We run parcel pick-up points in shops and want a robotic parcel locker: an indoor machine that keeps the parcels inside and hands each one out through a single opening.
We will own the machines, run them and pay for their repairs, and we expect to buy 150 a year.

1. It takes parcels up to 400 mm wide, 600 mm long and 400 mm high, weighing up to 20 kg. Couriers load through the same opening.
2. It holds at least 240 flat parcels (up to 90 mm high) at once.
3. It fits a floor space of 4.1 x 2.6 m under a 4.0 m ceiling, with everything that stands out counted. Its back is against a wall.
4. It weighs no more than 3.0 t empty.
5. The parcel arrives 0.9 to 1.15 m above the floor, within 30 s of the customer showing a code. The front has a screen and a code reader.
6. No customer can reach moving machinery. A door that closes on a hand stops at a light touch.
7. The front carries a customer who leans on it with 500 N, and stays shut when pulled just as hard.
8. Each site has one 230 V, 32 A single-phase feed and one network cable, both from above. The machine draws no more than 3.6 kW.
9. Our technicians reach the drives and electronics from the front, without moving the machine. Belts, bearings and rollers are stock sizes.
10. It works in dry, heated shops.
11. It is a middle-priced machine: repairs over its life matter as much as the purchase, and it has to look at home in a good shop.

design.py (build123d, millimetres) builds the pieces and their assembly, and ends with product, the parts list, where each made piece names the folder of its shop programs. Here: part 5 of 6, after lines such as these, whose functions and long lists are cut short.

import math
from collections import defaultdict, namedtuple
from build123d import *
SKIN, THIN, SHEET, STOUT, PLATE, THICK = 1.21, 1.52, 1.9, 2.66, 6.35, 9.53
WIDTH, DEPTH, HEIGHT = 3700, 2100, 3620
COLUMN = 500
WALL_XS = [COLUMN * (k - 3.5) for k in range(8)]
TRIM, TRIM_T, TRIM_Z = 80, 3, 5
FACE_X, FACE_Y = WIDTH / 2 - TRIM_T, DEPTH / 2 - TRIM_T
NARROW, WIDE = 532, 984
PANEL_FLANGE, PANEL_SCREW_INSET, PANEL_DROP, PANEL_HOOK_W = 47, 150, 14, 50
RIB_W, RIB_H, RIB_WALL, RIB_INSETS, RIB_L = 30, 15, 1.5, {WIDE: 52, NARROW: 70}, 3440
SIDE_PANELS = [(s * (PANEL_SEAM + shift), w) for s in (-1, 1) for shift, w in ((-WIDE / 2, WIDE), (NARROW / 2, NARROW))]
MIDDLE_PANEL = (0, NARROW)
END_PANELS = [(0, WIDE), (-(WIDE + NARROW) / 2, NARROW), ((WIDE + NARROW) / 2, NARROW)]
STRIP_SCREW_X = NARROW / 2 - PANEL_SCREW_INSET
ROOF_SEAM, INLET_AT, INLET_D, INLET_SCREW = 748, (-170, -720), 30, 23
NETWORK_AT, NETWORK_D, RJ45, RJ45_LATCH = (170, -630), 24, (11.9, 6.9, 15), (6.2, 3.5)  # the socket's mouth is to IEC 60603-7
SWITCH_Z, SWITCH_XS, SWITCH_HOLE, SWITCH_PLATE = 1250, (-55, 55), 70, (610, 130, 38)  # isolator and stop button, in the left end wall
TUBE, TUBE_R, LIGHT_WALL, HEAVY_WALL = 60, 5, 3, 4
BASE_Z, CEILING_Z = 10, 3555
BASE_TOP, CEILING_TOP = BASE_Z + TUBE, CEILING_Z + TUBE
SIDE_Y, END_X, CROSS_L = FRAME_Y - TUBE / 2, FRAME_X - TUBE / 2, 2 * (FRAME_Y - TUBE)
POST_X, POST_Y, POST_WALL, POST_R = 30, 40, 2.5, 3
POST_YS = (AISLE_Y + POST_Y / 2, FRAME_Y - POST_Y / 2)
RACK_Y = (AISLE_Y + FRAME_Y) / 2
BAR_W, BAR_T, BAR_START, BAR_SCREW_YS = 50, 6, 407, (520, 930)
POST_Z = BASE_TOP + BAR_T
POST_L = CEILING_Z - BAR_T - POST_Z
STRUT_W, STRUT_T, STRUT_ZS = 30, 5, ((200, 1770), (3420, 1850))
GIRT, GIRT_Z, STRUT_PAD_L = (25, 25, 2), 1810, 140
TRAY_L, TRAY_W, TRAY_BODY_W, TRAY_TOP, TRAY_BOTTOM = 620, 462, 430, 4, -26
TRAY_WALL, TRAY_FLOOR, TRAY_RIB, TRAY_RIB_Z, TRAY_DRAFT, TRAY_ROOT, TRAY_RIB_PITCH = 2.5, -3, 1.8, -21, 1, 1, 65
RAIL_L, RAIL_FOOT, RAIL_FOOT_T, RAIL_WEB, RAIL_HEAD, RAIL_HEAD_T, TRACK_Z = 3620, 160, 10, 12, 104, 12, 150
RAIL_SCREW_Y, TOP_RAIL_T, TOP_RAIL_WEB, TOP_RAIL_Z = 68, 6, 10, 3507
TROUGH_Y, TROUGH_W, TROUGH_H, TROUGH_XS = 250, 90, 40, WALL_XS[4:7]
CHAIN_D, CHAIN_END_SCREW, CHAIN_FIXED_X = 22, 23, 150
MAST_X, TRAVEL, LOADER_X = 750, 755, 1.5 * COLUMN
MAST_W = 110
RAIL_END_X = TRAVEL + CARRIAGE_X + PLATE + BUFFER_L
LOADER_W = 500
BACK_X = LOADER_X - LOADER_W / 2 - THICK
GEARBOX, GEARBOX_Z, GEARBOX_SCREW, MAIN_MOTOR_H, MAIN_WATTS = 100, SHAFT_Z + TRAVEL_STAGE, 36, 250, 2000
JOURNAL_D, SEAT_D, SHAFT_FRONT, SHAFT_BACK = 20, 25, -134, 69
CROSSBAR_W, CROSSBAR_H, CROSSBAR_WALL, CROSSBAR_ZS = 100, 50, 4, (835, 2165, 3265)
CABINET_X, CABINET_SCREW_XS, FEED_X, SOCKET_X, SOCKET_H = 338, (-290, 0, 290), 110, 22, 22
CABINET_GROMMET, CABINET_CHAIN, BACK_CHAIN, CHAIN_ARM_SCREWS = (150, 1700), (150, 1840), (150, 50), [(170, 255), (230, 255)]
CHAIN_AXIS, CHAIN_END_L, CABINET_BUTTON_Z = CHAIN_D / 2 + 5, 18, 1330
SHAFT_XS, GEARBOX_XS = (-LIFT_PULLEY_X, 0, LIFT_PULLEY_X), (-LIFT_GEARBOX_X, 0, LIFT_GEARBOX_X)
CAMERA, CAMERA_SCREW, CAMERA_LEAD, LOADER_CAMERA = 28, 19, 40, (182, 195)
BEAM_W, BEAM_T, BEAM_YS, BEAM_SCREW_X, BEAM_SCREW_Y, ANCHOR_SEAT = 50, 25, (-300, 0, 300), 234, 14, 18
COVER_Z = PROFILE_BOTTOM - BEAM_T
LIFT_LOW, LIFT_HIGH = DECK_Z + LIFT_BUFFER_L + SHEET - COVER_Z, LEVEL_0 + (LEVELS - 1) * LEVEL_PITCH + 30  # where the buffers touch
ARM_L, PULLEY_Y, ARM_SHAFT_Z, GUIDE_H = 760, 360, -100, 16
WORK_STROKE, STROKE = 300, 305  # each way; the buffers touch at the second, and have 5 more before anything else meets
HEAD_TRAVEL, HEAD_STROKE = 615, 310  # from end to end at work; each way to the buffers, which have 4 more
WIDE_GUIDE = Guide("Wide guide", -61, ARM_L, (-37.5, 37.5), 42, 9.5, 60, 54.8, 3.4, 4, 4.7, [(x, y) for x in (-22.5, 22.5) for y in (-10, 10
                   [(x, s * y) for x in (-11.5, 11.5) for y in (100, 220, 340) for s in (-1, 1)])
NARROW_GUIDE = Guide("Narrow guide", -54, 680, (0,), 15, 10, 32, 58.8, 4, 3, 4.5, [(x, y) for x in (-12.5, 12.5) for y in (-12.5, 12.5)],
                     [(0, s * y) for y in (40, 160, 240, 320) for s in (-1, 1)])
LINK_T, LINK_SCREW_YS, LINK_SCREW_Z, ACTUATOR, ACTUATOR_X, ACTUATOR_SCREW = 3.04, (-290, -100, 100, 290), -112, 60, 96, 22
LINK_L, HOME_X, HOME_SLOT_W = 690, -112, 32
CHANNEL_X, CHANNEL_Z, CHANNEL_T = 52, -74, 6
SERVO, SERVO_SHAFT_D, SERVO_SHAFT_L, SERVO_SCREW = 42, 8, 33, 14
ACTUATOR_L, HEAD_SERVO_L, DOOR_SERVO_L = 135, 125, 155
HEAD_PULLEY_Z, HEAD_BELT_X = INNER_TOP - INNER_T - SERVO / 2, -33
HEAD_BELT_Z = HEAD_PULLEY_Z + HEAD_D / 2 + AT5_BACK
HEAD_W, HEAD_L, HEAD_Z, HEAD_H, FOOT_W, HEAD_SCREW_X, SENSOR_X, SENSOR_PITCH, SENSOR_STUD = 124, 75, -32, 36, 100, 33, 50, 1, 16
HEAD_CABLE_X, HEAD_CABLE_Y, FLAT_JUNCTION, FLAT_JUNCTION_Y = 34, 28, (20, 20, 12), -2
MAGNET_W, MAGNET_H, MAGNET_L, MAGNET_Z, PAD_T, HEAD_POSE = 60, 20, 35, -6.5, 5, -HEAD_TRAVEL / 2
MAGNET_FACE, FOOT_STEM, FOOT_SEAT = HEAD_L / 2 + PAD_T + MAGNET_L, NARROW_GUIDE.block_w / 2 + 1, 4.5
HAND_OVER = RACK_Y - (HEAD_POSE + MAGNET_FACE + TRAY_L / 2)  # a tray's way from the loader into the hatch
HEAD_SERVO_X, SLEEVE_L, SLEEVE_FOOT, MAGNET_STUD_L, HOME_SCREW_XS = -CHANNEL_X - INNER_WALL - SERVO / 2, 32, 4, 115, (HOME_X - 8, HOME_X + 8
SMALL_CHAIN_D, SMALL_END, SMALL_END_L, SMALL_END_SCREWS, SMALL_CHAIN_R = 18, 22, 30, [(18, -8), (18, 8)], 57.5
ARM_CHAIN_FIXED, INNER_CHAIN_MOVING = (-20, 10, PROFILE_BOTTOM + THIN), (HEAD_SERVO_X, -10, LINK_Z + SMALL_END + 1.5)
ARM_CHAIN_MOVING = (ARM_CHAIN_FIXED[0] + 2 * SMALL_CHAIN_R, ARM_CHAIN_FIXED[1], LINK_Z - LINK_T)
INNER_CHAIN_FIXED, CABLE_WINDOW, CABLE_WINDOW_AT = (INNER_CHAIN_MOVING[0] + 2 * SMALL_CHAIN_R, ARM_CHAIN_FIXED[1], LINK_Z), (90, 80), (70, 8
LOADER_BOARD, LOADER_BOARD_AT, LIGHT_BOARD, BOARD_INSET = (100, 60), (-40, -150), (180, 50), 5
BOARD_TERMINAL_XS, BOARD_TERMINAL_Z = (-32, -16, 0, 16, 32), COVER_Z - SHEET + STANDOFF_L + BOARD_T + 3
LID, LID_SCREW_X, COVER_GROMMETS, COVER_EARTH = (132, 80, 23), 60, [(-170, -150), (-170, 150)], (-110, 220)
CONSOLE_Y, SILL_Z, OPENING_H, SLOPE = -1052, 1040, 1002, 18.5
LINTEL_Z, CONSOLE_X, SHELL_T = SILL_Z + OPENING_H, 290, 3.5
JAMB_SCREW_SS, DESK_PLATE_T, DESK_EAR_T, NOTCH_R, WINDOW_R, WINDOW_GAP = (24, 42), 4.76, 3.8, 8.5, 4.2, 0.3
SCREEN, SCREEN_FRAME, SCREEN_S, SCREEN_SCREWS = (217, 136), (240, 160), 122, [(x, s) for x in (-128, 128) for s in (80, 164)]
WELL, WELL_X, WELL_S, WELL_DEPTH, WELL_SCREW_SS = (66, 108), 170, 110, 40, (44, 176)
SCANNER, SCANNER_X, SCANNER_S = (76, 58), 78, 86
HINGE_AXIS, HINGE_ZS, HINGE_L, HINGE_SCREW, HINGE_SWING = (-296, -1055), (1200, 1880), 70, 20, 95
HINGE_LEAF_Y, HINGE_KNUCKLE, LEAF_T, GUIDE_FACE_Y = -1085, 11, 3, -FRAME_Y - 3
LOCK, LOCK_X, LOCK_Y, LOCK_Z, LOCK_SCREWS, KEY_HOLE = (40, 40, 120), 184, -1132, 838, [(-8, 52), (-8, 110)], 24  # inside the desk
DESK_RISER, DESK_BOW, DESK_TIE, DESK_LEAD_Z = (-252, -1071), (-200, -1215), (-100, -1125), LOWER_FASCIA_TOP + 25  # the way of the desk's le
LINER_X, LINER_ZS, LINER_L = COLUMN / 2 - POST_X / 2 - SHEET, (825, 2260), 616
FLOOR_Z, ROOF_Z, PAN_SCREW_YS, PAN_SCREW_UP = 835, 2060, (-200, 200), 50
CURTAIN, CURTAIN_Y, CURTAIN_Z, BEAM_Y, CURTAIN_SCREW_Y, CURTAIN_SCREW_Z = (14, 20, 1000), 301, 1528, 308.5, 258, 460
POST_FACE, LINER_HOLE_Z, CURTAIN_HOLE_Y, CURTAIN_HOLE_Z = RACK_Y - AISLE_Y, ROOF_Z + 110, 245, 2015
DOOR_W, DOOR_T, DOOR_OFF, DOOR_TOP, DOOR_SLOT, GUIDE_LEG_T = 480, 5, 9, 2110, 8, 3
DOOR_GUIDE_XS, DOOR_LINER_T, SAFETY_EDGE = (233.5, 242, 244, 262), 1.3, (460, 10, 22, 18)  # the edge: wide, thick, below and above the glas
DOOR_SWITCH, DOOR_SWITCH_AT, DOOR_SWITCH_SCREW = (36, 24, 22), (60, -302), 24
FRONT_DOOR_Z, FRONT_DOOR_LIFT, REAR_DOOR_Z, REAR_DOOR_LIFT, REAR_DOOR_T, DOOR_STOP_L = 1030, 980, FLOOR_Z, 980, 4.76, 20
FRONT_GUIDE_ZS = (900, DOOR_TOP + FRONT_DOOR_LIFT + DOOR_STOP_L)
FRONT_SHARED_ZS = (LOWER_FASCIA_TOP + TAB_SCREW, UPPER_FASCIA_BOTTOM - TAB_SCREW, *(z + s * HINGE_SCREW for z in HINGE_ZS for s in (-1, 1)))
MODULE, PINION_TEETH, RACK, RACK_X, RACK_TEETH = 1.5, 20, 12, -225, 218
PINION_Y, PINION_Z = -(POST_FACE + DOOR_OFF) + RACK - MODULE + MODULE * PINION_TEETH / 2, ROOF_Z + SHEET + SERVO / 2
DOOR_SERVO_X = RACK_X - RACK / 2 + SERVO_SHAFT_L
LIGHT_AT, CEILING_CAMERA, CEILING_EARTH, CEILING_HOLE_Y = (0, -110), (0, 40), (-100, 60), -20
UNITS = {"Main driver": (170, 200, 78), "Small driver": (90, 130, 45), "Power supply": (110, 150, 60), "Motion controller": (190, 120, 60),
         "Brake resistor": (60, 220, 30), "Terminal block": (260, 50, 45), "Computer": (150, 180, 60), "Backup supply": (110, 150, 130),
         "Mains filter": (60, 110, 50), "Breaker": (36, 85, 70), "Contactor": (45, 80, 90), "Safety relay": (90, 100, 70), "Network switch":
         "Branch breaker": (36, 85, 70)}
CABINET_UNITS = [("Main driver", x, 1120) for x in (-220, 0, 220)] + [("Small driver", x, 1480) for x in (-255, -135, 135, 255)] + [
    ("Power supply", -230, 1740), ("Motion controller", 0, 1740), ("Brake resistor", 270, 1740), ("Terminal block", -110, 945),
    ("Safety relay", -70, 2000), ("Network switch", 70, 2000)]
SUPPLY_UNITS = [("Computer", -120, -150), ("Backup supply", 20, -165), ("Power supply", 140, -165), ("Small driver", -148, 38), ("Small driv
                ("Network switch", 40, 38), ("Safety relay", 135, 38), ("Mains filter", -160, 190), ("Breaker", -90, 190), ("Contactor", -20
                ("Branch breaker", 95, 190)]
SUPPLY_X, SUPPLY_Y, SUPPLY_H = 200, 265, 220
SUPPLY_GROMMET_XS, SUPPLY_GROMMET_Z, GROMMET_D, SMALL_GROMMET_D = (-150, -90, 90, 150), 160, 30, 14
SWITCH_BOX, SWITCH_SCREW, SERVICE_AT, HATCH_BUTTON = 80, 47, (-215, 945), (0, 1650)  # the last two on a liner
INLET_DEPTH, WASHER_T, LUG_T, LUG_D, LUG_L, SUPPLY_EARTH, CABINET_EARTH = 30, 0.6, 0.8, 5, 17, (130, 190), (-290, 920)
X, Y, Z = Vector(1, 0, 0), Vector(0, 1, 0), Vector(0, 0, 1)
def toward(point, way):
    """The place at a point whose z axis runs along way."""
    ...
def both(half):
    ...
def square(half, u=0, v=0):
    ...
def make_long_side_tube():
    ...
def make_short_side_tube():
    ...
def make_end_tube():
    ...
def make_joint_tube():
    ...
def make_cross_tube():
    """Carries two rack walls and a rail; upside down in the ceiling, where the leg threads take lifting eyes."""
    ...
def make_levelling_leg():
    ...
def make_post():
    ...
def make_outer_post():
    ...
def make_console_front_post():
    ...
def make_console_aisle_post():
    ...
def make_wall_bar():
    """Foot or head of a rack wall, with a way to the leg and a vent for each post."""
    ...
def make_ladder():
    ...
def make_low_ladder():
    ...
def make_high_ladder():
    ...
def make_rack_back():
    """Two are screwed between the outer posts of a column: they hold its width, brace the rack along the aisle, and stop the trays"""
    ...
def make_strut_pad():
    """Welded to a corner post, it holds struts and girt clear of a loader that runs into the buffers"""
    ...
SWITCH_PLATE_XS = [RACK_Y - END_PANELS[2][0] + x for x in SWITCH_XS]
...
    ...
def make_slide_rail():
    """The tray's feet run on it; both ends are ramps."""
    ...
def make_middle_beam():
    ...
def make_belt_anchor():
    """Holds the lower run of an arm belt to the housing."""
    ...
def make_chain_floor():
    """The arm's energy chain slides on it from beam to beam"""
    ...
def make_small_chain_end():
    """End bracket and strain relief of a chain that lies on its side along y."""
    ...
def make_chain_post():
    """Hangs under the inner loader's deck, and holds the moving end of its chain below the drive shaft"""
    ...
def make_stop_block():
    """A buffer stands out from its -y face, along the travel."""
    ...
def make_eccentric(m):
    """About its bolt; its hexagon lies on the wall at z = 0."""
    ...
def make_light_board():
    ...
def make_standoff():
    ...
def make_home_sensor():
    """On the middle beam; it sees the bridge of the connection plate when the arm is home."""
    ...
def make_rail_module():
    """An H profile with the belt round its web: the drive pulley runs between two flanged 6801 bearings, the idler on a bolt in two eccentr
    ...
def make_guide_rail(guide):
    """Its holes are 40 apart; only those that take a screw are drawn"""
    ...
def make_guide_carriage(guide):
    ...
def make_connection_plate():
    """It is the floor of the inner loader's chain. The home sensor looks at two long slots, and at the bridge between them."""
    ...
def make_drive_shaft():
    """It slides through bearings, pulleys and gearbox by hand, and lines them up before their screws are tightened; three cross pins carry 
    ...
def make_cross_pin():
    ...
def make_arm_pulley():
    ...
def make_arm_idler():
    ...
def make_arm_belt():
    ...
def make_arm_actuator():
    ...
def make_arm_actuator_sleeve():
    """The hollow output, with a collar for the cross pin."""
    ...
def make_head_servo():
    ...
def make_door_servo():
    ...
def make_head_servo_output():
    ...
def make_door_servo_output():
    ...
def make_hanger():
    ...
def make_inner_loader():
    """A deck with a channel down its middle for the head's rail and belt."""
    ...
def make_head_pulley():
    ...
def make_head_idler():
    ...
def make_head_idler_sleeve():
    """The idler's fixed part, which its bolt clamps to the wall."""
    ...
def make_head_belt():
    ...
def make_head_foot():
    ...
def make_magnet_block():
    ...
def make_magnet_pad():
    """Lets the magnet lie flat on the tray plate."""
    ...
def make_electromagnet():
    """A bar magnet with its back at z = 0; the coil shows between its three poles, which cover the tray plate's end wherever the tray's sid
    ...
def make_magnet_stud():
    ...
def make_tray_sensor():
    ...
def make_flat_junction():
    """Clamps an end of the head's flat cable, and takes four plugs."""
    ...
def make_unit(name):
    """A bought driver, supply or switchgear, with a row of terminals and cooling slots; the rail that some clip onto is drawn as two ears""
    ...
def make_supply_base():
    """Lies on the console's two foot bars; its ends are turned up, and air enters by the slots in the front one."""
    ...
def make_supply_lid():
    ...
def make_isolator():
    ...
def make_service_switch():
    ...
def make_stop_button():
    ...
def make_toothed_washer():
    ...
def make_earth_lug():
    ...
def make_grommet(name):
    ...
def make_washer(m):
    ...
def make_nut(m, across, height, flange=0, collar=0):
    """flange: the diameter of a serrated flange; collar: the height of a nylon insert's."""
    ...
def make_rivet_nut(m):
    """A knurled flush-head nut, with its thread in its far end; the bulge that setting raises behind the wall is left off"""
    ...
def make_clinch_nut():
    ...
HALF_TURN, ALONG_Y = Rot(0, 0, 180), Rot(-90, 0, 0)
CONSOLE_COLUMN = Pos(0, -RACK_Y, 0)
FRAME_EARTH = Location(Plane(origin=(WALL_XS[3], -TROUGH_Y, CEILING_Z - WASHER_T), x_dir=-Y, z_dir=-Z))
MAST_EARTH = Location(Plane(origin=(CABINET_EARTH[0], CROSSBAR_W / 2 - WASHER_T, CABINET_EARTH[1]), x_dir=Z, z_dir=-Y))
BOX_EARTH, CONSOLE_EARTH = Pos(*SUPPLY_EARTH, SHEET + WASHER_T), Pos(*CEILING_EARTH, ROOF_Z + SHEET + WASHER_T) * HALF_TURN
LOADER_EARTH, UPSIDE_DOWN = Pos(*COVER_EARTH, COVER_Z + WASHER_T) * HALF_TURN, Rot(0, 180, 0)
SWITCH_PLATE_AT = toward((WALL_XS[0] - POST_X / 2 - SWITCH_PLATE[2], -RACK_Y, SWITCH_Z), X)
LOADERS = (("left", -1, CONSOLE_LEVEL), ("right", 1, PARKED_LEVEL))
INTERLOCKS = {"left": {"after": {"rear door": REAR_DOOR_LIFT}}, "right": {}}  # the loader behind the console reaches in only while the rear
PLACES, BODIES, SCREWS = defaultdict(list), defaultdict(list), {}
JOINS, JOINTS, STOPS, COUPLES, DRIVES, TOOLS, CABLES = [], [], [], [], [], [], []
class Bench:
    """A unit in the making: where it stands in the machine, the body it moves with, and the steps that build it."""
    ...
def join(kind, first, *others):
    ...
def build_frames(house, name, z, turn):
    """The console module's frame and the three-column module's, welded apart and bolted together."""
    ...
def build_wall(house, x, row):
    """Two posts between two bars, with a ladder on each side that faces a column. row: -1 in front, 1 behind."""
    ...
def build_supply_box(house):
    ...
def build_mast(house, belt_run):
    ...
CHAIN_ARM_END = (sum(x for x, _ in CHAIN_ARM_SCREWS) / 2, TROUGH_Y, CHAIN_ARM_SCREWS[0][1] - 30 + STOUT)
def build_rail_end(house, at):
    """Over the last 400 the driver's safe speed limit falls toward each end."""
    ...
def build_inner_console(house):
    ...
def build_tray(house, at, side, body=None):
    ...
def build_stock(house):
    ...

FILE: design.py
def build_cladding(house):
    roof = house.aside("middle roof", at=Pos(0, 0, CEILING_TOP))
    roof.clinch_nuts(roof.put("Middle roof", Location()), Z, ROOF_NUTS)
    for piece, at in (("Mains inlet", INLET_AT), ("Network socket", NETWORK_AT)):
        roof.eared(piece, Pos(*at, SKIN), [(x, 0) for x in both(INLET_SCREW)])
    house.fit(roof, Z)
    house.put("End roof", [Pos(0, 0, CEILING_TOP) * turn for turn in (Location(), HALF_TURN)], Z)
    walls = [(0, FACE_Y, SIDE_PANELS), (180, FACE_Y, [*SIDE_PANELS, MIDDLE_PANEL]), (90, FACE_X, END_PANELS), (270, FACE_X, END_PANELS)]
    corner_panels = []
    for angle, face, panels in walls:
        wall = house.aside("", at=Rot(0, 0, angle) * Pos(0, -face, 0))
        wall.steps = house.steps
        for middle, width in panels:
            unit = wall.aside(f"panel {angle} {middle:.0f}", at=Pos(middle, 0, 0))
            skin = unit.put("Wide panel" if width == WIDE else "Switch panel" if angle == 270 and middle > 0 else "Narrow panel", Location())
            join("glue", skin, *unit.put("Panel rib", [Pos(x, SKIN + RIB_H / 2, HEIGHT / 2) for x in both(width / 2 - RIB_INSETS[width])], Y))
            join("glue", skin, *unit.put("Panel hook", [Pos(x, 0, 0) for x in both(width / 2 - PANEL_SCREW_INSET)], Y))
            wall.fit(unit, [Z * PANEL_DROP, -Y * 90])
            wall.screws("Button screw", 5, 12, -Z, [(middle + x, FACE_Y - SIDE_Y, CEILING_TOP + 2 * SKIN) for x in both(width / 2 - PANEL_SCREW_INSET)])
            if face == FACE_X and middle:
                corner_panels.append((skin, Vector(wall.point((middle, 0, 0)))))
    for skin, near in corner_panels:
        sx, sy = math.copysign(1, near.X), math.copysign(1, near.Y)
        turn = Rot(0, 0, math.degrees(math.atan2(sy, sx)) - 45)
        join("glue", skin, house.put("Corner trim", Pos(sx * WIDTH / 2, sy * DEPTH / 2, TRIM_Z) * turn, Vector(sx, sy, 0).normalized()))
    for piece, cap_z, way, tab_z in (("Lower fascia", BASE_TOP, -Z, FRONT_SHARED_ZS[0]), ("Upper fascia", CEILING_TOP + SKIN, Z, FRONT_SHARED_ZS[1])):
        house.screws("Screw", 5, 10, -Z, [(x, -SIDE_Y, cap_z) for x in both(STRIP_SCREW_X)], out=[-Y * 60])
        unit = house.aside(piece.lower())
        join("weld", unit.put(piece, Location()), unit.put("Fascia cap", Pos(0, 0, cap_z), way, BASE_TOP))
        house.fit(unit, [Z * 6, -Y * 80])
        house.screws("Button screw", 4, 16, Y, [(x, GUIDE_FACE_Y - THIN, tab_z) for x in both(COLUMN / 2)])


def build_customer_console(house, strike):
    """It is the service door: behind it, the service switch raises both doors, which opens a way 440 wide and 980 high into the aisle."""
    console, flange = house.aside("console", "console"), -SHELL_T - DESK_PLATE_T
    for z in HINGE_ZS:
        house.step([house.copy("Fixed leaf", Pos(*HINGE_AXIS, z)), house.copy("Moving leaf", Pos(*HINGE_AXIS, z), "console")], -Y)
        house.screws("Button screw", 4, 16, Y, [(-COLUMN / 2, GUIDE_FACE_Y - LEAF_T, z + dz) for dz in both(HINGE_SCREW)])
    desk = console.aside("desk", at=DESK_PLACE * Location(DESK_TOP))
    shell = desk.put("Desk", Location(DESK_TOP).inverse())
    front = Location(DESK_TOP).inverse() * Location(DESK_FRONT)
    join("glue", shell, desk.put("Scanner", front * Pos(SCANNER_X, -SCANNER_S, 0), (front * Pos(-Z)).position - front.position, 20))
    plate = desk.aside("desk plate")
    steel = plate.put("Desk plate", Pos(0, 0, -SHELL_T))
    join("weld", steel, plate.put("Lock bracket", desk.at.inverse() * Pos(LOCK_X + LOCK[0] / 2, LOCK_Y, LOCK_Z), -Z))
    desk.fit(plate, [-Z * 2, Y * 220])
    join("glue", shell, steel)
    desk.put("Touchscreen", Pos(0, -SCREEN_S, 0), [-Z * 10, Y * 220])
    desk.put("Well", Pos(WELL_X, -WELL_S, 0), [-Z * 10, Y * 200])
    desk.screws("Button screw", 4, 8, Z, [(x, -s, flange - DESK_EAR_T) for x, s in SCREEN_SCREWS] + [(WELL_X, -s, flange - DESK_EAR_T) for s in WELL_SCREW_SS], out=[-Z * 36, Y * 220])
    hood = console.aside("hood", at=HOOD_PLACE * Location(HOOD_UNDER))
    join("glue", hood.put("Hood", Location(HOOD_UNDER).inverse()), hood.put("Hood plate", Pos(0, 0, -SHELL_T), [-Z * 2, -Y * 160]))
    middle = Pos(0, CONSOLE_Y, SILL_Z + OPENING_H / 2)
    console.fit(desk, Z)
    lock = console.put("Guard lock", Pos(LOCK_X, LOCK_Y, LOCK_Z), Y, 110)
    console.screws("Screw", 4, 45, X, [(LOCK_X - LOCK[0] / 2, LOCK_Y + y, LOCK_Z + z) for y, z in LOCK_SCREWS], out=[Y * 110])
    console.put("Hinge jamb", middle * Rot(0, 180, 0), Z)
    console.put("Lock jamb", middle, Z)
    for unit, side in ((desk, 1), (hood, -1)):
        if side < 0:
            console.fit(hood, Z)
        console.screws("Button screw", 5, 16, Vector(unit.way(Z)), [unit.point((x, y, flange)) for x, y in jamb_screws(side)])
    house.fit(console, -Y, 100)
    house.screws("Button screw", 4, 8, X, [(1 - CONSOLE_X - LEAF_T, HINGE_LEAF_Y, z + dz) for z in HINGE_ZS for dz in both(HINGE_SCREW)], "console")
    house.joint("console", "hinge", (*HINGE_AXIS, HINGE_ZS[0]), -Z, range=[0, HINGE_SWING])
    STOPS.append({"joint": "console", "at": 0, "between": [strike, lock]})


def build_terminal():
    house = Bench("terminal", "frame")
    build_frames(house, "base", BASE_Z + TUBE / 2, Location())
    house.put("Bottom rail", Location(), Z)
    house.screws("Screw", 8, 25, -Z, [(x, y, BASE_TOP + RAIL_FOOT_T) for x in WALL_XS for y in both(RAIL_SCREW_Y)])
    rail_ends = [Rot(0, 0, 90 - 90 * s) * Pos(RAIL_END_X, 0, 0) for s in (-1, 1)]
    house.put("Belt grip", rail_ends, Z)
    belt_run = house.put("Travel belt", Location(), Z)
    trough = house.aside("chain trough", at=Pos(0, TROUGH_Y, BASE_TOP))
    trough.clinch_nuts(trough.put("Chain trough", Location()), Z, [(CHAIN_FIXED_X, y, 0) for y in both(CHAIN_END_SCREW)])
    house.fit(trough, Z)
    house.screws("Button screw", 5, 12, -Z, [(x, TROUGH_Y, BASE_TOP + SHEET) for x in TROUGH_XS])
    house.chain_end(Pos(CHAIN_FIXED_X, TROUGH_Y, BASE_TOP + SHEET))
    for x in WALL_XS:
        if x == WALL_XS[4]:
            build_supply_box(house)
        for row in (-1, 1):
            build_wall(house, x, row)
        house.screws("Screw", 8, 20, -Z, [(x, row * y, POST_Z) for row in (-1, 1) for y in BAR_SCREW_YS if row > 0 or abs(x) > COLUMN])
    house.screws("Screw", 8, 25, -Z, [(x, -y, POST_Z + SHEET) for x in both(COLUMN / 2) for y in BAR_SCREW_YS])
    house.put("Top rail", Location(), Z)
    build_frames(house, "ceiling", CEILING_Z + TUBE / 2, Rot(180, 0, 0))
    house.earth_stud(FRAME_EARTH)
    house.screws("Screw", 8, 20, Z, [(x, row * y, POST_Z + POST_L) for x in WALL_XS for row in (-1, 1) for y in BAR_SCREW_YS]
                 + [(x, y, CEILING_Z - TOP_RAIL_T) for x in WALL_XS for y in both(RAIL_SCREW_Y)])
    strike = build_inner_console(house)
    noses, loaders = build_mast(house, belt_run)
    buffers = [build_rail_end(house, at) for at in rail_ends]
    house.slide("mast", (MAST_X, 0, TRACK_Z), X, [(s * TRAVEL - MAST_X, nose, stop) for s, nose, stop in zip((-1, 1), noses, buffers)])
    left = loaders[0]
    on_loader = Vector(0, HEAD_POSE + MAGNET_FACE + TRAY_L / 2, 0)
    at = left.at * Pos(on_loader)
    tray = build_tray(house, at, Z, "left tray")
    left.joint("left tray", "slide", on_loader, Y, range=[0, HAND_OVER], loose=True, **INTERLOCKS["left"])  # it only lies on the slide rails, and goes with the magnet
    join("rests", house.put("Parcel", at * Pos(0, 0, TRAY_FLOOR), Z, body="left tray"), tray)
    for s in (-1, 1):
        end = house.aside("", at=Rot(0, 0, 90 - 90 * s) * Pos(WALL_XS[-1] + POST_X / 2 + POST_Y, 0, 0))
        end.steps = house.steps
        end.put("Strut", [Pos(0, 0, (a + b) / 2) * Rot(math.degrees(math.atan2(b - a, 2 * POST_YS[1])), 0, 0) for a, b in STRUT_ZS], X)
        end.screws("Button screw", 6, 16, -X, [(STRUT_T, y, z) for pair in STRUT_ZS for y, z in zip(both(POST_YS[1]), pair)])
        end.put("Girt", Pos(GIRT[0] / 2, 0, GIRT_Z), X)
        end.screws("Button screw", 6, 16, -X, [(GIRT[2], y, GIRT_Z) for y in both(POST_YS[1])], out=[X * GIRT[0]])
    for piece, x in zip(("Isolator", "Stop button"), SWITCH_PLATE_XS):
        house.switch(piece, SWITCH_PLATE_AT * Pos(x, 0, 0) * Rot(180, 0, 90))
    build_stock(house)
    build_cladding(house)
    build_customer_console(house, strike)
    lay_cables()
    return house.steps


def copies(name, shape):
    return [at * shape for at in PLACES[name]]


# ---------------------------------------------------------------- cables

MAST_AT, SUPPLY_AT = Pos(MAST_X, 0, 0), CONSOLE_COLUMN * Pos(0, 0, POST_Z)
BLACK_LEAD, GREY_LEAD, SERVO_LEAD, DATA_LEAD, EARTH_LEAD = "black rubber", "grey plastic", "#e07818 plastic", "#6a3fa0 plastic", "#2c8a4a plastic"
SAFETY_LEAD, MAINS_D = "#e0c020 plastic", 11  # mains: 3 x 4 mm2


def run(body, at, *points, bend=0):
    """Corners of a cable's way, fast to one body; bend: their radius, where it is more than the cable's least."""
    return [(body, (at * Pos(p)).position, bend) for p in points]


def beside(way, offset):
    """The same way for a cable that lies offset from the middle of its bundle, round every corner."""
    ways = [(b[1] - a[1]).normalized() for a, b in zip(way, way[1:])]
    offset, shifted = Vector(offset), []
    for (body, p, bend), a, b in zip(way, [ways[0], *ways], [*ways, ways[-1]]):
        mitred = offset - a * offset.dot(a + b) / a.dot(a + b)
        shifted.append((body, p + mitred, bend))
        offset = mitred - b * mitred.dot(b)
    return shifted


def lead(d, finish, way):
    """A cable from end to end; each corner is rounded to three diameters and a little more. Its plugs and ties are left off"""
    spans = [b[1] - a[1] for a, b in zip(way, way[1:])]
    room = [span.length / (1 if k in (0, len(spans) - 1) else 2) for k, span in enumerate(spans)]
    through = [(*way[0][:2], spans[0].normalized())]
    for k, (body, p, bend) in enumerate(way[1:-1]):
        a, b = spans[k].normalized(), spans[k + 1].normalized()
        reach = min(max(bend, 3.3 * d) * math.tan(math.radians(a.get_angle(b)) / 2), room[k], room[k + 1])
        through += [(body, p - a * reach, a), (body, p + b * reach, b)]
    through.append((*way[-1][:2], spans[-1].normalized()))
    kept = [point for point, following in zip(through, through[1:]) if (following[1] - point[1]).length > 1] + through[-1:]
    CABLES.append({"d": d, "finish": finish, "through": [[body, [round(v, 1) for v in p], [round(v, 3) for v in heading]] for body, p, heading in kept]})


def terminal(body, units, place, name, number, k, rise):
    """From terminal k of the unit with that name and number, up to the level at which the wires cross its box."""
    _, u, v = [unit for unit in units if unit[0] == name][number]
    w, length, h = UNITS[name]
    x = 10 * (k - (min(int(w / 10) - 1, 12) - 1) / 2)
    return run(body, place(u, v), (x, 7 - length / 2, h - 4), (x, 7 - length / 2, rise))


def in_box(name, k, number=0, rise=SUPPLY_GROMMET_Z):
    return terminal("frame", SUPPLY_UNITS, lambda x, y: SUPPLY_AT * Pos(x, y, SHEET), name, number, k, rise - SHEET)


def in_cabinet(name, k, number=0):
    return terminal("mast", CABINET_UNITS, lambda x, z: MAST_AT * toward((x, CROSSBAR_W / 2, z), -Y), name, number, k, CROSSBAR_W - 9)


def out_of_box(grommet, *more):
    x = SUPPLY_GROMMET_XS[grommet]
    return run("frame", SUPPLY_AT, (x, SUPPLY_Y - 35, SUPPLY_GROMMET_Z), (x, SUPPLY_Y + 48, SUPPLY_GROMMET_Z), *[(x, y, z) for y, z in more], bend=36)


def to_lug(body, at, rise):
    """Down from that height, and into the barrel of the earth lug at that place."""
    return run(body, at, (LUG_L + 25, 0, rise), (LUG_L + 25, 0, LUG_D / 2), (LUG_L, 0, LUG_D / 2))


def wire_supply_box():
    lead(3.5, EARTH_LEAD, in_box("Mains filter", 2) + to_lug("frame", SUPPLY_AT * BOX_EARTH, SUPPLY_GROMMET_Z - SHEET - WASHER_T))
    for d, finish, *ends in (
            (9, GREY_LEAD, ("Breaker", 1), ("Mains filter", 0)), (9, GREY_LEAD, ("Mains filter", 4), ("Contactor", 0)), (9, GREY_LEAD, ("Contactor", 2), ("Contactor", 2, 1)),
            (9, GREY_LEAD, ("Mains filter", 3), ("Branch breaker", 0)),
            (6, GREY_LEAD, ("Branch breaker", 1), ("Small driver", 0)), (6, GREY_LEAD, ("Small driver", 1), ("Small driver", 0, 1)), (6, GREY_LEAD, ("Branch breaker", 1), ("Power supply", 0)),
            (4, BLACK_LEAD, ("Power supply", 4), ("Backup supply", 0)), (4, BLACK_LEAD, ("Backup supply", 4), ("Computer", 0)), (4, BLACK_LEAD, ("Backup supply", 6), ("Network switch", 0)),
            (4, BLACK_LEAD, ("Backup supply", 8), ("Safety relay", 0)),
            (4, BLACK_LEAD, ("Power supply", 7), ("Small driver", 5, 1)), (4, BLACK_LEAD, ("Small driver", 5, 1), ("Small driver", 5)),
            (4, SAFETY_LEAD, ("Safety relay", 1), ("Contactor", 1)), (4, SAFETY_LEAD, ("Safety relay", 2), ("Contactor", 1, 1)),
            (4, SAFETY_LEAD, ("Safety relay", 3), ("Small driver", 6)), (4, SAFETY_LEAD, ("Safety relay", 4), ("Small driver", 6, 1)), (4, DATA_LEAD, ("Safety relay", 0), ("Network switch", 4)),
            (4, DATA_LEAD, ("Computer", 3), ("Network switch", 1)), (4, DATA_LEAD, ("Network switch", 1), ("Small driver", 3, 1)), (4, DATA_LEAD, ("Small driver", 4, 1), ("Small driver", 4))):
        start, end = (in_box(*unit, rise=SUPPLY_H - 4 * d) for unit in ends)
        lead(d, finish, start + end[::-1])


def wire_console():
    """From the supply box, over its lid, and up between the two sheets of a console wall."""
    wall, over, hole_z = COLUMN / 2, 400, LINER_HOLE_Z - 3

    def console(*points):
        return run("frame", CONSOLE_COLUMN, *points)

    def up_wall(unit, grommet, offset, side, y, z):
        x, lane = SUPPLY_GROMMET_XS[grommet], side * (wall + 5)
        return in_box(*unit) + beside(out_of_box(grommet, (SUPPLY_Y + 48, over - POST_Z), (SUPPLY_Y + 5, over - POST_Z)), offset)[:-1] + console((x, y, over), (lane, y, over), (lane, y, z))

    def to_end_wall(unit, grommet, offset, y, z):
        """Under the racks' lowest level, and up inside the left end's wall."""
        return up_wall(unit, grommet, offset, -1, y, 130) + console((WALL_XS[0], y, 130), (WALL_XS[0], y, z), (SWITCH_PLATE_AT.position.X, y, z))

    (isolator, button), inlet, pins = SWITCH_PLATE_XS, (INLET_AT[0], INLET_AT[1] + RACK_Y - 4), CEILING_TOP + SKIN - INLET_DEPTH
    lead(3.5, EARTH_LEAD, console((inlet[0], inlet[1] + 10, pins), (inlet[0], inlet[1] + 10, CEILING_Z - 30)) + to_lug("frame", FRAME_EARTH, 30 - WASHER_T))
    lead(MAINS_D, GREY_LEAD, console((*inlet, pins), (*inlet, CEILING_Z - 50), (WALL_XS[0], isolator, CEILING_Z - 50), (WALL_XS[0], isolator, SWITCH_Z + 6),
                                     (SWITCH_PLATE_AT.position.X, isolator, SWITCH_Z + 6)))
    lead(MAINS_D, GREY_LEAD, to_end_wall(("Breaker", 0), 0, (-4, 0, 4), isolator, SWITCH_Z - 6))
    x, y = NETWORK_AT[0], NETWORK_AT[1] + RACK_Y
    lead(5, DATA_LEAD, up_wall(("Network switch", 2), 3, (0, 0, 0), 1, y, CEILING_Z - 50) + console((x, y, CEILING_Z - 50), (x, y, pins + RJ45[2])))
    lead(4, SAFETY_LEAD, to_end_wall(("Safety relay", 5), 2, (0, 0, 8), button, SWITCH_Z))
    lead(3.5, EARTH_LEAD, up_wall(("Mains filter", 2), 0, (-8, 0, -4), -1, 5, hole_z + 8) + console((-200, 5, hole_z + 8))
         + to_lug("frame", CONSOLE_COLUMN * CONSOLE_EARTH, hole_z + 8 - CONSOLE_EARTH.position.Z))
    lead(4, SAFETY_LEAD, up_wall(("Safety relay", 5), 3, (0, 0, 8), 1, HATCH_BUTTON[0] - 30, HATCH_BUTTON[1] - 80) + console((wall + 5, HATCH_BUTTON[0], HATCH_BUTTON[1] - 40), (wall + 5, *HATCH_BUTTON), (LINER_X, *HATCH_BUTTON)))
    lead(4, SAFETY_LEAD, up_wall(("Safety relay", 5), 2, (0, 0, -8), -1, *SERVICE_AT) + console((-LINER_X, *SERVICE_AT)))
    for s, grommet, number in ((-1, 0, 0), (1, 3, 1)):
        x, socket = s * -(DOOR_SERVO_X + SERVO / 2), s * -(PINION_Y + SERVO / 2 + DOOR_SERVO_L + 10)
        lead(7, SERVO_LEAD, up_wall(("Small driver", 7, number), grommet, (6, 0, 3), s, 0, hole_z) + console((x, 0, hole_z), (x, 0, PINION_Z), (x, socket, PINION_Z)))
        x, y, z = s * DOOR_SWITCH_AT[0], s * (DOOR_SWITCH_AT[1] + DOOR_SWITCH[1] / 2), ROOF_Z + SHEET + DOOR_SWITCH[2] / 2
        lead(4, SAFETY_LEAD, up_wall(("Safety relay", 6), 2, (8 * s, 0, -4), s, -8, hole_z + 2) + console((x, -8, hole_z + 2), (x, -8, z), (x, y, z)))
        for w in (-1, 1):
            x, y, z = s * (LINER_X - CURTAIN[0] + 3), w * CURTAIN_HOLE_Y, CURTAIN_HOLE_Z
            lead(4, SAFETY_LEAD, up_wall(("Safety relay", 7), grommet, (3 * w, 0, -6), s, y, z) + console((x, y, z), (x, w * (CURTAIN_Y - CURTAIN[1] / 2), z)))
    # The safety edge's lead is coiled where it hangs in the upper fascia; then it runs down the glass beside the rack.
    x, glass, hanging, high = RACK_X + RACK / 2 + 3, -POST_FACE - DOOR_OFF + 2, -POST_FACE - 35, FRONT_GUIDE_ZS[1] + 300
    lead(3, SAFETY_LEAD, up_wall(("Safety relay", 6), 2, (-8, 0, 4), -1, -180, high) + console((x, -220, high), (x, hanging, high), (x, hanging, high - 60))
         + run("customer door", CONSOLE_COLUMN, (x, hanging, DOOR_TOP + 80), (x, glass, DOOR_TOP + 20), (x, glass, FRONT_DOOR_Z + SAFETY_EDGE[3])))
    for unit, finish, w, y, z in ((("Network switch", 2), DATA_LEAD, 1, CEILING_CAMERA[1] - CAMERA / 2, ROOF_Z - 12), (("Power supply", 9), BLACK_LEAD, -1, LIGHT_AT[1] + LIGHT_BOARD[1] / 2 - 2, ROOF_Z - 10)):
        hole = CEILING_HOLE_Y + 3 * w
        lead(4, finish, up_wall(unit, 3, (-6, 0, 2.5 * w), 1, 5 * w, hole_z + 8) + console((0, hole, hole_z + 8), (0, hole, z), (0, y, z)))

    def into_desk(unit, offset, lane):
        """Up inside the lower fascia beside the hinge's axis, and through a free bow in the desk, which pays out as the console swings open."""
        x, y = DESK_RISER
        way = (run("frame", Location(), (x + 60, y, over), (x, y, over), (x, y, DESK_LEAD_Z))
               + run("console", Location(), (*DESK_BOW, DESK_LEAD_Z), (*DESK_TIE, DESK_LEAD_Z), bend=30))
        return in_box(*unit) + beside(out_of_box(2, (SUPPLY_Y + 48, over - POST_Z), (SUPPLY_Y + 5, over - POST_Z)), offset)[:-1] + beside(way, (0, *square(2.7)[lane]))

    lock_z = LOCK_Z + 30
    lead(4, SAFETY_LEAD, into_desk(("Safety relay", 6), (7, 0, 3), 1) + run("console", Location(), (100, LOCK_Y, lock_z), (LOCK_X - LOCK[0] / 2, LOCK_Y, lock_z)))
    top, front = DESK_PLACE * Location(DESK_TOP), DESK_PLACE * Location(DESK_FRONT)
    for d, unit, offset, lane, x in ((6, ("Computer", 7), (-2, 0, 3), 2, 0), (4, ("Backup supply", 2), (3, 0, -3), 3, -15)):
        lead(d, BLACK_LEAD, into_desk(unit, offset, lane) + run("console", top, (-x, -SCREEN_S + 43, x - 70), (-x, -SCREEN_S + 43, -42)))
    lead(4, BLACK_LEAD, into_desk(("Computer", 9), (-3, 0, -4), 0) + run("console", front, (SCANNER_X, -SCANNER_S, -72), (SCANNER_X, -SCANNER_S, -48)))


def wire_mast():
    """The aisle's chain, the wiring of the cabinet, and the main gearmotors' cables."""
    low, (x, y, high), x0 = BASE_TOP + SHEET + CHAIN_AXIS, CHAIN_ARM_END, SUPPLY_GROMMET_XS[1]
    high += CHAIN_AXIS
    radius = (high - low) / 2
    loop = run("mast", MAST_AT, (x + 40 + radius, y, low), (x + 40 + radius, y, high), bend=radius)
    # An energy chain is drawn as one thick cable round those that it carries
    lead(CHAIN_D, BLACK_LEAD, run("frame", Location(), (CHAIN_FIXED_X + CHAIN_END_L, y, low)) + loop + run("mast", MAST_AT, (x + CHAIN_END_L, y, high)))
    way = (out_of_box(1) + run("frame", Location(), (x0, SUPPLY_Y + 48 - RACK_Y, 35), (x0, y, 35), (10, y, 35), (80, y, low), bend=40) + loop
           + run("mast", MAST_AT, (FEED_X, y, high), (FEED_X, y, 600), (FEED_X, 0, 600), (FEED_X, 0, CROSSBAR_ZS[0] + 65), bend=40))
    lead(MAINS_D, GREY_LEAD, in_box("Contactor", 0, 1) + beside(way, X * -4.5) + in_cabinet("Terminal block", 11)[::-1])
    lead(5, GREY_LEAD, in_box("Branch breaker", 1) + beside(way, (2.5, 0, 7)) + in_cabinet("Terminal block", 9)[::-1])
    lead(6, DATA_LEAD, in_box("Network switch", 3) + beside(way, X * 6.5) + run("mast", MAST_AT, (FEED_X, -41, 1000)) + in_cabinet("Network switch", 4)[::-1])
    lead(5, SAFETY_LEAD, in_box("Safety relay", 4) + beside(way, (2.5, 0, -7)) + run("mast", MAST_AT, (FEED_X - 12, -41, 1000)) + in_cabinet("Safety relay", 7)[::-1])
    lead(4, DATA_LEAD, in_cabinet("Network switch", 1) + in_cabinet("Motion controller", 11)[::-1])
    lead(4, SAFETY_LEAD, in_cabinet("Safety relay", 5) + run("mast", MAST_AT, (-40, -41, 1850), (-40, -25, 1600), (0, -25, CABINET_BUTTON_Z), (0, -CROSSBAR_W / 2 - SKIN, CABINET_BUTTON_Z)))
    lead(3.5, EARTH_LEAD, in_cabinet("Terminal block", 10) + to_lug("mast", MAST_AT * MAST_EARTH, CROSSBAR_W - 9 - WASHER_T))
    drivers = [("Main driver", k) for k in range(3)] + [("Small driver", k) for k in range(4)]
    for k, (name, number) in enumerate([*drivers, ("Power supply", 0)]):
        lead(5, GREY_LEAD, in_cabinet("Terminal block", k) + in_cabinet(name, 0, number)[::-1])
    bus = [("Motion controller", 0), *drivers[::-1]]
    for (first, i), (second, j) in zip(bus, bus[1:]):
        lead(4, DATA_LEAD, in_cabinet(first, 3, i) + in_cabinet(second, 4, j)[::-1])
    for k, unit in ((9, ("Motion controller", 5)), (8, ("Network switch", 0)), (7, ("Safety relay", 0))):
        lead(4, BLACK_LEAD, in_cabinet("Power supply", k) + in_cabinet(*unit)[::-1])
    for finish, source, k in ((BLACK_LEAD, ("Power supply", 6), 5), (SAFETY_LEAD, ("Safety relay", 2), 6)):  # 24 V for logic and brakes, and safe torque off, from driver to driver
        stations = [source, *[(name, k, number) for name, number in (*drivers[3:], *drivers[2::-1])]]
        for first, second in zip(stations, stations[1:]):
            lead(4, finish, in_cabinet(*first) + in_cabinet(*second)[::-1])
    for k in (0, 1):  # one DC bus, so that one resistor takes what any of the three brakes away
        lead(5, GREY_LEAD, in_cabinet("Main driver", 10, k) + in_cabinet("Main driver", 2, k + 1)[::-1])
    lead(5, GREY_LEAD, in_cabinet("Main driver", 10, 2) + in_cabinet("Brake resistor", 2)[::-1])
    for x in GEARBOX_XS:
        for dx, d, finish in ((-SOCKET_X, 9, SERVO_LEAD), (SOCKET_X, 6, DATA_LEAD)):
            ends = CABINET_UNITS[0][2] - UNITS["Main driver"][1] / 2, GEARBOX_Z + GEARBOX / 2 + MAIN_MOTOR_H + SOCKET_H
            lead(d, finish, run("mast", MAST_AT, *[(x + dx, (GEARBOX - MAST_W) / 2, z) for z in ends]))

def wire_loader(name, s, level):
    """Through the lift's standing chain and the bottom cover, through a lying chain each to the arm and the inner loader, and by a flat cable to the head."""
    at, lift, arm, inner, head = MAST_AT * Rot(0, 0, 90 - 90 * s) * Pos(LOADER_X, 0, level), *(f"{name} {body}" for body in ("lift", "arm", "inner loader", "head"))
    x, y, z = s * CABINET_CHAIN[0], BACK_CHAIN[0], CABINET_CHAIN[1]
    u, v, w = BACK_X - LOADER_X - CHAIN_AXIS, s * BACK_CHAIN[0], BACK_CHAIN[1]
    apex = (z + level + w + LIFT_HIGH - LIFT_LOW) / 2 - 360
    loop = run("mast", MAST_AT, (x, y, apex), bend=COLUMN) + run(lift, at, (u, v, apex - level), bend=COLUMN)
    lead(CHAIN_D, BLACK_LEAD, run("mast", MAST_AT, (x, y, z + CHAIN_END_L)) + loop + run(lift, at, (u, v, w + CHAIN_END_L)))
    way = run("mast", MAST_AT, (x, -41, CABINET_GROMMET[1]), (x, y, CABINET_GROMMET[1]), bend=40) + loop

    def lying_chain(fixed_body, fixed, moving_body, moving):
        """Draws the chain, and gives the corners of its loop, which lies toward -y."""
        (x0, y0, z0), (x1, y1, z1) = Vector(fixed) + (0, -SMALL_END_L / 2, SMALL_END / 2), Vector(moving) + (0, -SMALL_END_L / 2, -SMALL_END / 2)
        far = min(y0, y1) - STROKE / 2 - 5 - SMALL_CHAIN_R
        bow = run(fixed_body, at, (x0, far, z0), bend=SMALL_CHAIN_R) + run(moving_body, at, (x1, far, z1), bend=SMALL_CHAIN_R)
        lead(SMALL_CHAIN_D, BLACK_LEAD, run(fixed_body, at, (x0, y0, z0)) + bow + run(moving_body, at, (x1, y1, z1)))
        return bow, (x0, z0), (x1, z1)

    arm_bow, (x0, z0), (x1, z1) = lying_chain(lift, ARM_CHAIN_FIXED, arm, ARM_CHAIN_MOVING)
    inner_bow, (x2, z2), (x3, z3) = lying_chain(arm, INNER_CHAIN_FIXED, inner, INNER_CHAIN_MOVING)
    grommet, window = COVER_GROMMETS[0][0], CABLE_WINDOW_AT[1]
    under = way + run(lift, at, (u, v, COVER_Z - 45), (grommet, v, COVER_Z - 45), (grommet, v, z0), bend=30)
    feed = run(lift, at, *([(grommet + 25, v + 60, z0), (grommet + 25, -v, z0)] if v < 0 else []), (x0, abs(v), z0), bend=30)  # tied down on the beams
    to_inner = arm_bow + run(arm, at, (x1, window, z1), (x2, window, z2), bend=30) + inner_bow + run(inner, at, (x3, HEAD_CABLE_Y, z3))
    arm_driver, head_driver = (1, 0) if s < 0 else (2, 3)
    rising = run(arm, at, (x1, window - 25, z1), (x1, window + 25, ARM_SHAFT_Z), (x1, window + 50, ARM_SHAFT_Z))
    lead(7, SERVO_LEAD, in_cabinet("Small driver", 7, arm_driver) + beside(under + feed + arm_bow + rising, (4, 0, 0))[:-1]
         + run(arm, at, (ACTUATOR_X, PULLEY_Y - ACTUATOR / 2 - ACTUATOR_L - 10, ARM_SHAFT_Z)))
    rising = run(inner, at, (x3, HEAD_CABLE_Y, HEAD_PULLEY_Z), (x3, 100, HEAD_PULLEY_Z))
    lead(7, SERVO_LEAD, in_cabinet("Small driver", 7, head_driver) + beside(under + feed + to_inner + rising, (-4, 0, 0))[:-1]
         + run(inner, at, (HEAD_SERVO_X, PULLEY_Y - SERVO / 2 - HEAD_SERVO_L - 10, HEAD_PULLEY_Z)))
    (board_x, board_y), half = LOADER_BOARD_AT, LOADER_BOARD[1] / 2
    lead(5, BLACK_LEAD, in_cabinet("Motion controller", 7 + s) + beside(under, (0, 0, -6))
         + run(lift, at, (-135, -225, z0), (board_x, -225, BOARD_TERMINAL_Z), (board_x, board_y - half, BOARD_TERMINAL_Z)))
    crossing = run(lift, at, (grommet + 13, v + 60, z0), (grommet + 13, -v, z0)) if v < 0 else []
    lead(3.5, EARTH_LEAD, in_cabinet("Terminal block", 8) + beside(under, (2.5, 0, 6.5)) + crossing + to_lug(lift, at * LOADER_EARTH, z0 - LOADER_EARTH.position.Z))
    side, (_, eye), plate = s * LOADER_CAMERA[0], LOADER_CAMERA, -LOADER_W / 2
    lead(4, DATA_LEAD, in_cabinet("Network switch", 2 + (s > 0)) + beside(way + run(lift, at, (u, v, 0)), (-2.5, 0, 6.5))
         + run(lift, at, (u - 4, side, 0), (u - 4, side, eye - CAMERA_LEAD), (plate + 10, side, eye - CAMERA_LEAD), (plate + 10, side, eye - CAMERA / 2)))

    def from_board(k, *more):
        return run(lift, at, *[(board_x + BOARD_TERMINAL_XS[k], y, BOARD_TERMINAL_Z) for y in (board_y + half, -90)], *more)

    lead(3, BLACK_LEAD, from_board(2, (HOME_X, -70, BOARD_TERMINAL_Z), (HOME_X, -BEAM_W / 2 - 10, BOARD_TERMINAL_Z)))
    half, plugs, belly = FLAT_JUNCTION[1] / 2, FLAT_JUNCTION[2] - 3, CHANNEL_Z - CHANNEL_T - 14
    bundle = (run(lift, at, (-76, -45, z0), (-76, 70, z0), (x0, 70, z0)) + to_inner
              + run(inner, at, (x3, HEAD_CABLE_Y, belly), (HEAD_CABLE_X, HEAD_CABLE_Y, belly), (HEAD_CABLE_X, HEAD_CABLE_Y, CHANNEL_Z + plugs), (HEAD_CABLE_X, FLAT_JUNCTION_Y + half, CHANNEL_Z + plugs)))
    for k, (dx, dz) in zip((0, 1, 3, 4), square(1.5)):  # two magnets and two tray sensors
        lead(2.6, BLACK_LEAD, from_board(k, (-84 + 2 * dx, -75, BOARD_TERMINAL_Z + dz)) + beside(bundle, (dx, 0, dz)))
    low, high = CHANNEL_Z + 1.5, HEAD_BELT_Z - 1.5
    radius, far = (high - low) / 2, (HEAD_POSE - HEAD_STROKE) / 2 - half - 20
    lead(1, GREY_LEAD, run(inner, at, (HEAD_CABLE_X, FLAT_JUNCTION_Y - half, low), (HEAD_CABLE_X, far - radius, low), bend=radius)  # flat, 12 wide, ten cores
         + run(head, at, (HEAD_CABLE_X, far - radius, high), (HEAD_CABLE_X, HEAD_POSE - half, high), bend=radius))
    end, sensor, z = HEAD_L / 2 + 15, HEAD_L / 2 - SENSOR_STUD, HEAD_BELT_Z - plugs
    tails = [(-1, -6, [(20, -end, z), (20, -end, MAGNET_Z - MAGNET_H / 2)]), (1, 6, [(24, end + 6, z), (24, end + 6, MAGNET_Z - MAGNET_H / 2)]),
             (-1, 6, [(SENSOR_X - 4, -end, z), (SENSOR_X, -end, MAGNET_Z), (SENSOR_X, sensor, MAGNET_Z)]),
             (1, -6, [(20, end, z), (20, end, HEAD_Z + 5), (-SENSOR_X, end, HEAD_Z + 5), (-SENSOR_X, end, MAGNET_Z), (-SENSOR_X, -sensor, MAGNET_Z)])]
    for w, dx, tail in tails:
        lead(2.6, BLACK_LEAD, run(head, at * Pos(0, HEAD_POSE, 0), (HEAD_CABLE_X + dx, w * half, z), *tail))


def lay_cables():
    wire_supply_box()
    wire_console()
    wire_mast()
    for name, s, level in LOADERS:
        wire_loader(name, s, level)


if __name__ == "__main__":
    order = build_terminal()
    assembly = Compound(children=[
        *copies("Long side tube", make_long_side_tube()),  # Long side tube
        *copies("Cross tube", make_cross_tube()),  # Cross tube
        *copies("End tube", make_end_tube()),  # End tube
        *copies("Rivet nut M8", make_rivet_nut(8)),  # Rivet nut M8
        *copies("Rivet nut M5", make_rivet_nut(5)),  # Rivet nut M5
        *copies("Levelling leg", make_levelling_leg()),  # Levelling leg
        *copies("Short side tube", make_short_side_tube()),  # Short side tube
        *copies("Joint tube", make_joint_tube()),  # Joint tube
        *copies("Nut M8", make_nut(8, 13, 6.8)),  # Nut M8
        *copies("Bottom rail", make_bottom_rail()),  # Bottom rail
        *copies("Belt grip", make_belt_grip()),  # Belt grip
        *copies("Travel belt", make_travel_belt()),  # Travel belt
        *copies("Chain trough", make_chain_trough()),  # Chain trough
        *copies("Clinch nut", make_clinch_nut()),  # Clinch nut
        *copies("Chain end", make_chain_end()),  # Chain end
        *copies("Wall bar", make_wall_bar()),  # Wall bar
        *copies("Post", make_post()),  # Post
        *copies("Outer post", make_outer_post()),  # Outer post
        *copies("Strut pad", make_strut_pad()),  # Strut pad
        *copies("Switch plate", make_switch_plate()),  # Switch plate
        *copies("Rack back", make_rack_back()),  # Rack back
        *copies("Ladder", make_ladder()),  # Ladder
        *copies("Rivet nut M6", make_rivet_nut(6)),  # Rivet nut M6
        *copies("Console aisle post", make_console_aisle_post()),  # Console aisle post
        *copies("Console front post", make_console_front_post()),  # Console front post
        *copies("Low ladder", make_low_ladder()),  # Low ladder
        *copies("High ladder", make_high_ladder()),  # High ladder
        *copies("Liner", make_liner()),  # Liner
        *copies("Grommet", make_grommet("Grommet")),  # Grommet
        *copies("Small grommet", make_grommet("Small grommet")),  # Small grommet
        *copies("Rivet nut M4", make_rivet_nut(4)),  # Rivet nut M4
        *copies("Supply base", make_supply_base()),  # Supply base
        *copies("Computer", make_unit("Computer")),  # Computer
        *copies("Backup supply", make_unit("Backup supply")),  # Backup supply
        *copies("Power supply", make_unit("Power supply")),  # Power supply
        *copies("Small driver", make_unit("Small driver")),  # Small driver
        *copies("Network switch", make_unit("Network switch")),  # Network switch
        *copies("Safety relay", make_unit("Safety relay")),  # Safety relay
        *copies("Mains filter", make_unit("Mains filter")),  # Mains filter
        *copies("Breaker", make_unit("Breaker")),  # Breaker
        *copies("Branch breaker", make_unit("Branch breaker")),  # Branch breaker
        *copies("Contactor", make_unit("Contactor")),  # Contactor
        *copies("Toothed washer", make_toothed_washer()),  # Toothed washer
        *copies("Earth lug", make_earth_lug()),  # Earth lug
        *copies("Nut M5", make_nut(5, 8, 4.7)),  # Nut M5
        *copies("Supply lid", make_supply_lid()),  # Supply lid
        *copies("Top rail", make_top_rail()),  # Top rail
        *copies("Console ceiling", make_console_ceiling()),  # Console ceiling
        *copies("Standoff", make_standoff()),  # Standoff
        *copies("Light board", make_light_board()),  # Light board
        *copies("Camera", make_camera()),  # Camera
        *copies("Door servo", make_door_servo()),  # Door servo
        *copies("Door servo output", make_door_servo_output()),  # Door servo output
        *copies("Pinion", make_pinion()),  # Pinion
        *copies("Console floor", make_console_floor()),  # Console floor
        *copies("Tray rail", make_tray_rail()),  # Tray rail
        *copies("Light curtain", make_light_curtain()),  # Light curtain
        *copies("Isolator", make_isolator()),  # Isolator
        *copies("Service switch", make_service_switch()),  # Service switch
        *copies("Door switch", make_door_switch()),  # Door switch
        *copies("Door tag", make_door_tag()),  # Door tag
        *copies("Safety edge", make_safety_edge()),  # Safety edge
        *copies("Door liner", make_door_liner(DOOR_TOP + FRONT_DOOR_LIFT - FRONT_DOOR_Z)),  # Door liner
        *copies("Rear door liner", make_door_liner(DOOR_TOP + REAR_DOOR_LIFT - REAR_DOOR_Z)),  # Rear door liner
        *copies("Strike bracket", make_strike_bracket()),  # Strike bracket
        *copies("Stop button", make_stop_button()),  # Stop button
        *copies("Left door guide", make_left_door_guide()),  # Left door guide
        *copies("Door stop", make_door_stop()),  # Door stop
        *copies("Right door guide", make_right_door_guide()),  # Right door guide
        *copies("Customer door", make_customer_door()),  # Customer door
        *copies("Long rack", make_long_rack()),  # Long rack
        *copies("Rear door guide", make_rear_door_guide()),  # Rear door guide
        *copies("Rear door", make_rear_door()),  # Rear door
        *copies("Carriage deck", make_carriage_deck()),  # Carriage deck
        *copies("Carriage front", make_carriage_front()),  # Carriage front
        *copies("Carriage back", make_carriage_back()),  # Carriage back
        *copies("Carriage nose", make_carriage_nose()),  # Carriage nose
        *copies("Jack lug", make_jack_lug()),  # Jack lug
        *copies("Track roller", make_track_roller()),  # Track roller
        *copies("Washer M12", make_washer(12)),  # Washer M12
        *copies("Roller nut", make_nut(12, 18, 6)),  # Roller nut
        *copies("Axle", make_axle()),  # Axle
        *copies("Long spacer", make_long_spacer()),  # Long spacer
        *copies("Wheel", make_wheel()),  # Wheel
        *copies("Washer M10", make_washer(10)),  # Washer M10
        *copies("Omega idler", make_omega_idler()),  # Omega idler
        *copies("Short spacer", make_short_spacer()),  # Short spacer
        *copies("Upright", make_upright()),  # Upright
        *copies("Lower crossbar", make_lower_crossbar()),  # Lower crossbar
        *copies("End plate", make_end_plate()),  # End plate
        *copies("Crossbar grommet", make_grommet("Crossbar grommet")),  # Crossbar grommet
        *copies("Upper crossbar", make_upper_crossbar()),  # Upper crossbar
        *copies("Brace", make_brace()),  # Brace
        *copies("Bearing housing", make_bearing_housing()),  # Bearing housing
        *copies("Floating housing", make_floating_housing()),  # Floating housing
        *copies("Wave spring", make_wave_spring()),  # Wave spring
        *copies("Bearing 6004 outer", make_ring_6004_outer()),  # Bearing 6004 outer
        *copies("Bearing 6004 inner", make_ring_6004_inner()),  # Bearing 6004 inner
        *copies("Floating bearing outer", make_floating_outer()),  # Floating bearing outer
        *copies("Floating bearing inner", make_floating_inner()),  # Floating bearing inner
        *copies("Main shaft", make_main_shaft()),  # Main shaft
        *copies("Key", make_key(JOURNAL_D)),  # Key
        *copies("Wide key", make_key(SEAT_D)),  # Wide key
        *copies("Main pulley", make_main_pulley()),  # Main pulley
        *copies("Big stage pulley", make_big_stage_pulley()),  # Big stage pulley
        *copies("Main gearmotor", make_main_gearmotor()),  # Main gearmotor
        *copies("Main gearmotor output", make_main_output()),  # Main gearmotor output
        *copies("Washer M8", make_washer(8)),  # Washer M8
        *copies("Travel stage belt", make_travel_stage_belt()),  # Travel stage belt
        *copies("Travel belt omega", make_travel_belt_omega()),  # Travel belt omega
        *copies("Small stage pulley", make_small_stage_pulley()),  # Small stage pulley
        *copies("Lift stage belt", make_lift_stage_belt()),  # Lift stage belt
        *copies("Lift buffer", make_lift_buffer()),  # Lift buffer
        *copies("Back plate", make_back_plate()),  # Back plate
        *copies("Plate grommet", make_grommet("Plate grommet")),  # Plate grommet
        *copies("Cheek", make_cheek()),  # Cheek
        *copies("Combined roller", make_combined_roller()),  # Combined roller
        *copies("Lift clamp", make_lift_clamp()),  # Lift clamp
        *copies("Crown cap", make_crown_cap()),  # Crown cap
        *copies("Crown cheek", make_crown_cheek()),  # Crown cheek
        *copies("Buffer lug", make_buffer_lug()),  # Buffer lug
        *copies("Draw block", make_draw_block()),  # Draw block
        *copies("Top pulley", make_top_pulley()),  # Top pulley
        *copies("Lift belt", make_lift_belt()),  # Lift belt
        *copies("Connection plate", make_connection_plate()),  # Connection plate
        *copies("Arm actuator", make_arm_actuator()),  # Arm actuator
        *copies("Arm actuator sleeve", make_arm_actuator_sleeve()),  # Arm actuator sleeve
        *copies("Rail module", make_rail_module()),  # Rail module
        *copies("Bearing 6801 outer", make_ring_6801_outer()),  # Bearing 6801 outer
        *copies("Bearing 6801 inner", make_ring_6801_inner()),  # Bearing 6801 inner
        *copies("Arm pulley", make_arm_pulley()),  # Arm pulley
        *copies("Arm idler", make_arm_idler()),  # Arm idler
        *copies("Lock nut M8", make_nut(8, 13, 6.8, collar=2.4)),  # Lock nut M8
        *copies("Wide guide rail", make_guide_rail(WIDE_GUIDE)),  # Wide guide rail
        *copies("Wide guide carriage", make_guide_carriage(WIDE_GUIDE)),  # Wide guide carriage
        *copies("Guide buffer", make_guide_buffer()),  # Guide buffer
        *copies("Narrow guide rail", make_guide_rail(NARROW_GUIDE)),  # Narrow guide rail
        *copies("Narrow guide carriage", make_guide_carriage(NARROW_GUIDE)),  # Narrow guide carriage
        *copies("Drive shaft", make_drive_shaft()),  # Drive shaft
        *copies("Cross pin", make_cross_pin()),  # Cross pin
        *copies("Eccentric M6", make_eccentric(6)),  # Eccentric M6
        *copies("Eccentric M8", make_eccentric(8)),  # Eccentric M8
        *copies("Stop block", make_stop_block()),  # Stop block
        *copies("Small chain end", make_small_chain_end()),  # Small chain end
        *copies("Chain floor", make_chain_floor()),  # Chain floor
        *copies("Chain post", make_chain_post()),  # Chain post
        *copies("Flat junction", make_flat_junction()),  # Flat junction
        *copies("Hanger", make_hanger()),  # Hanger
        *copies("Belt jaw", make_belt_jaw()),  # Belt jaw
        *copies("Inner loader", make_inner_loader()),  # Inner loader
        *copies("Channel grommet", make_grommet("Channel grommet")),  # Channel grommet
        *copies("Head servo", make_head_servo()),  # Head servo
        *copies("Head servo output", make_head_servo_output()),  # Head servo output
        *copies("Head pulley", make_head_pulley()),  # Head pulley
        *copies("Head idler", make_head_idler()),  # Head idler
        *copies("Head idler sleeve", make_head_idler_sleeve()),  # Head idler sleeve
        *copies("Flange nut", make_nut(6, 10, 6, flange=14.2)),  # Flange nut
        *copies("Head foot", make_head_foot()),  # Head foot
        *copies("Head belt", make_head_belt()),  # Head belt
        *copies("Magnet block", make_magnet_block()),  # Magnet block
        *copies("Magnet stud", make_magnet_stud()),  # Magnet stud
        *copies("Magnet pad", make_magnet_pad()),  # Magnet pad
        *copies("Electromagnet", make_electromagnet()),  # Electromagnet
        *copies("Tray sensor", make_tray_sensor()),  # Tray sensor
        *copies("Middle beam", make_middle_beam()),  # Middle beam
        *copies("Belt anchor", make_belt_anchor()),  # Belt anchor
        *copies("Home sensor", make_home_sensor()),  # Home sensor
        *copies("Arm belt", make_arm_belt()),  # Arm belt
        *copies("Side profile", make_side_profile()),  # Side profile
        *copies("Slide rail", make_slide_rail()),  # Slide rail
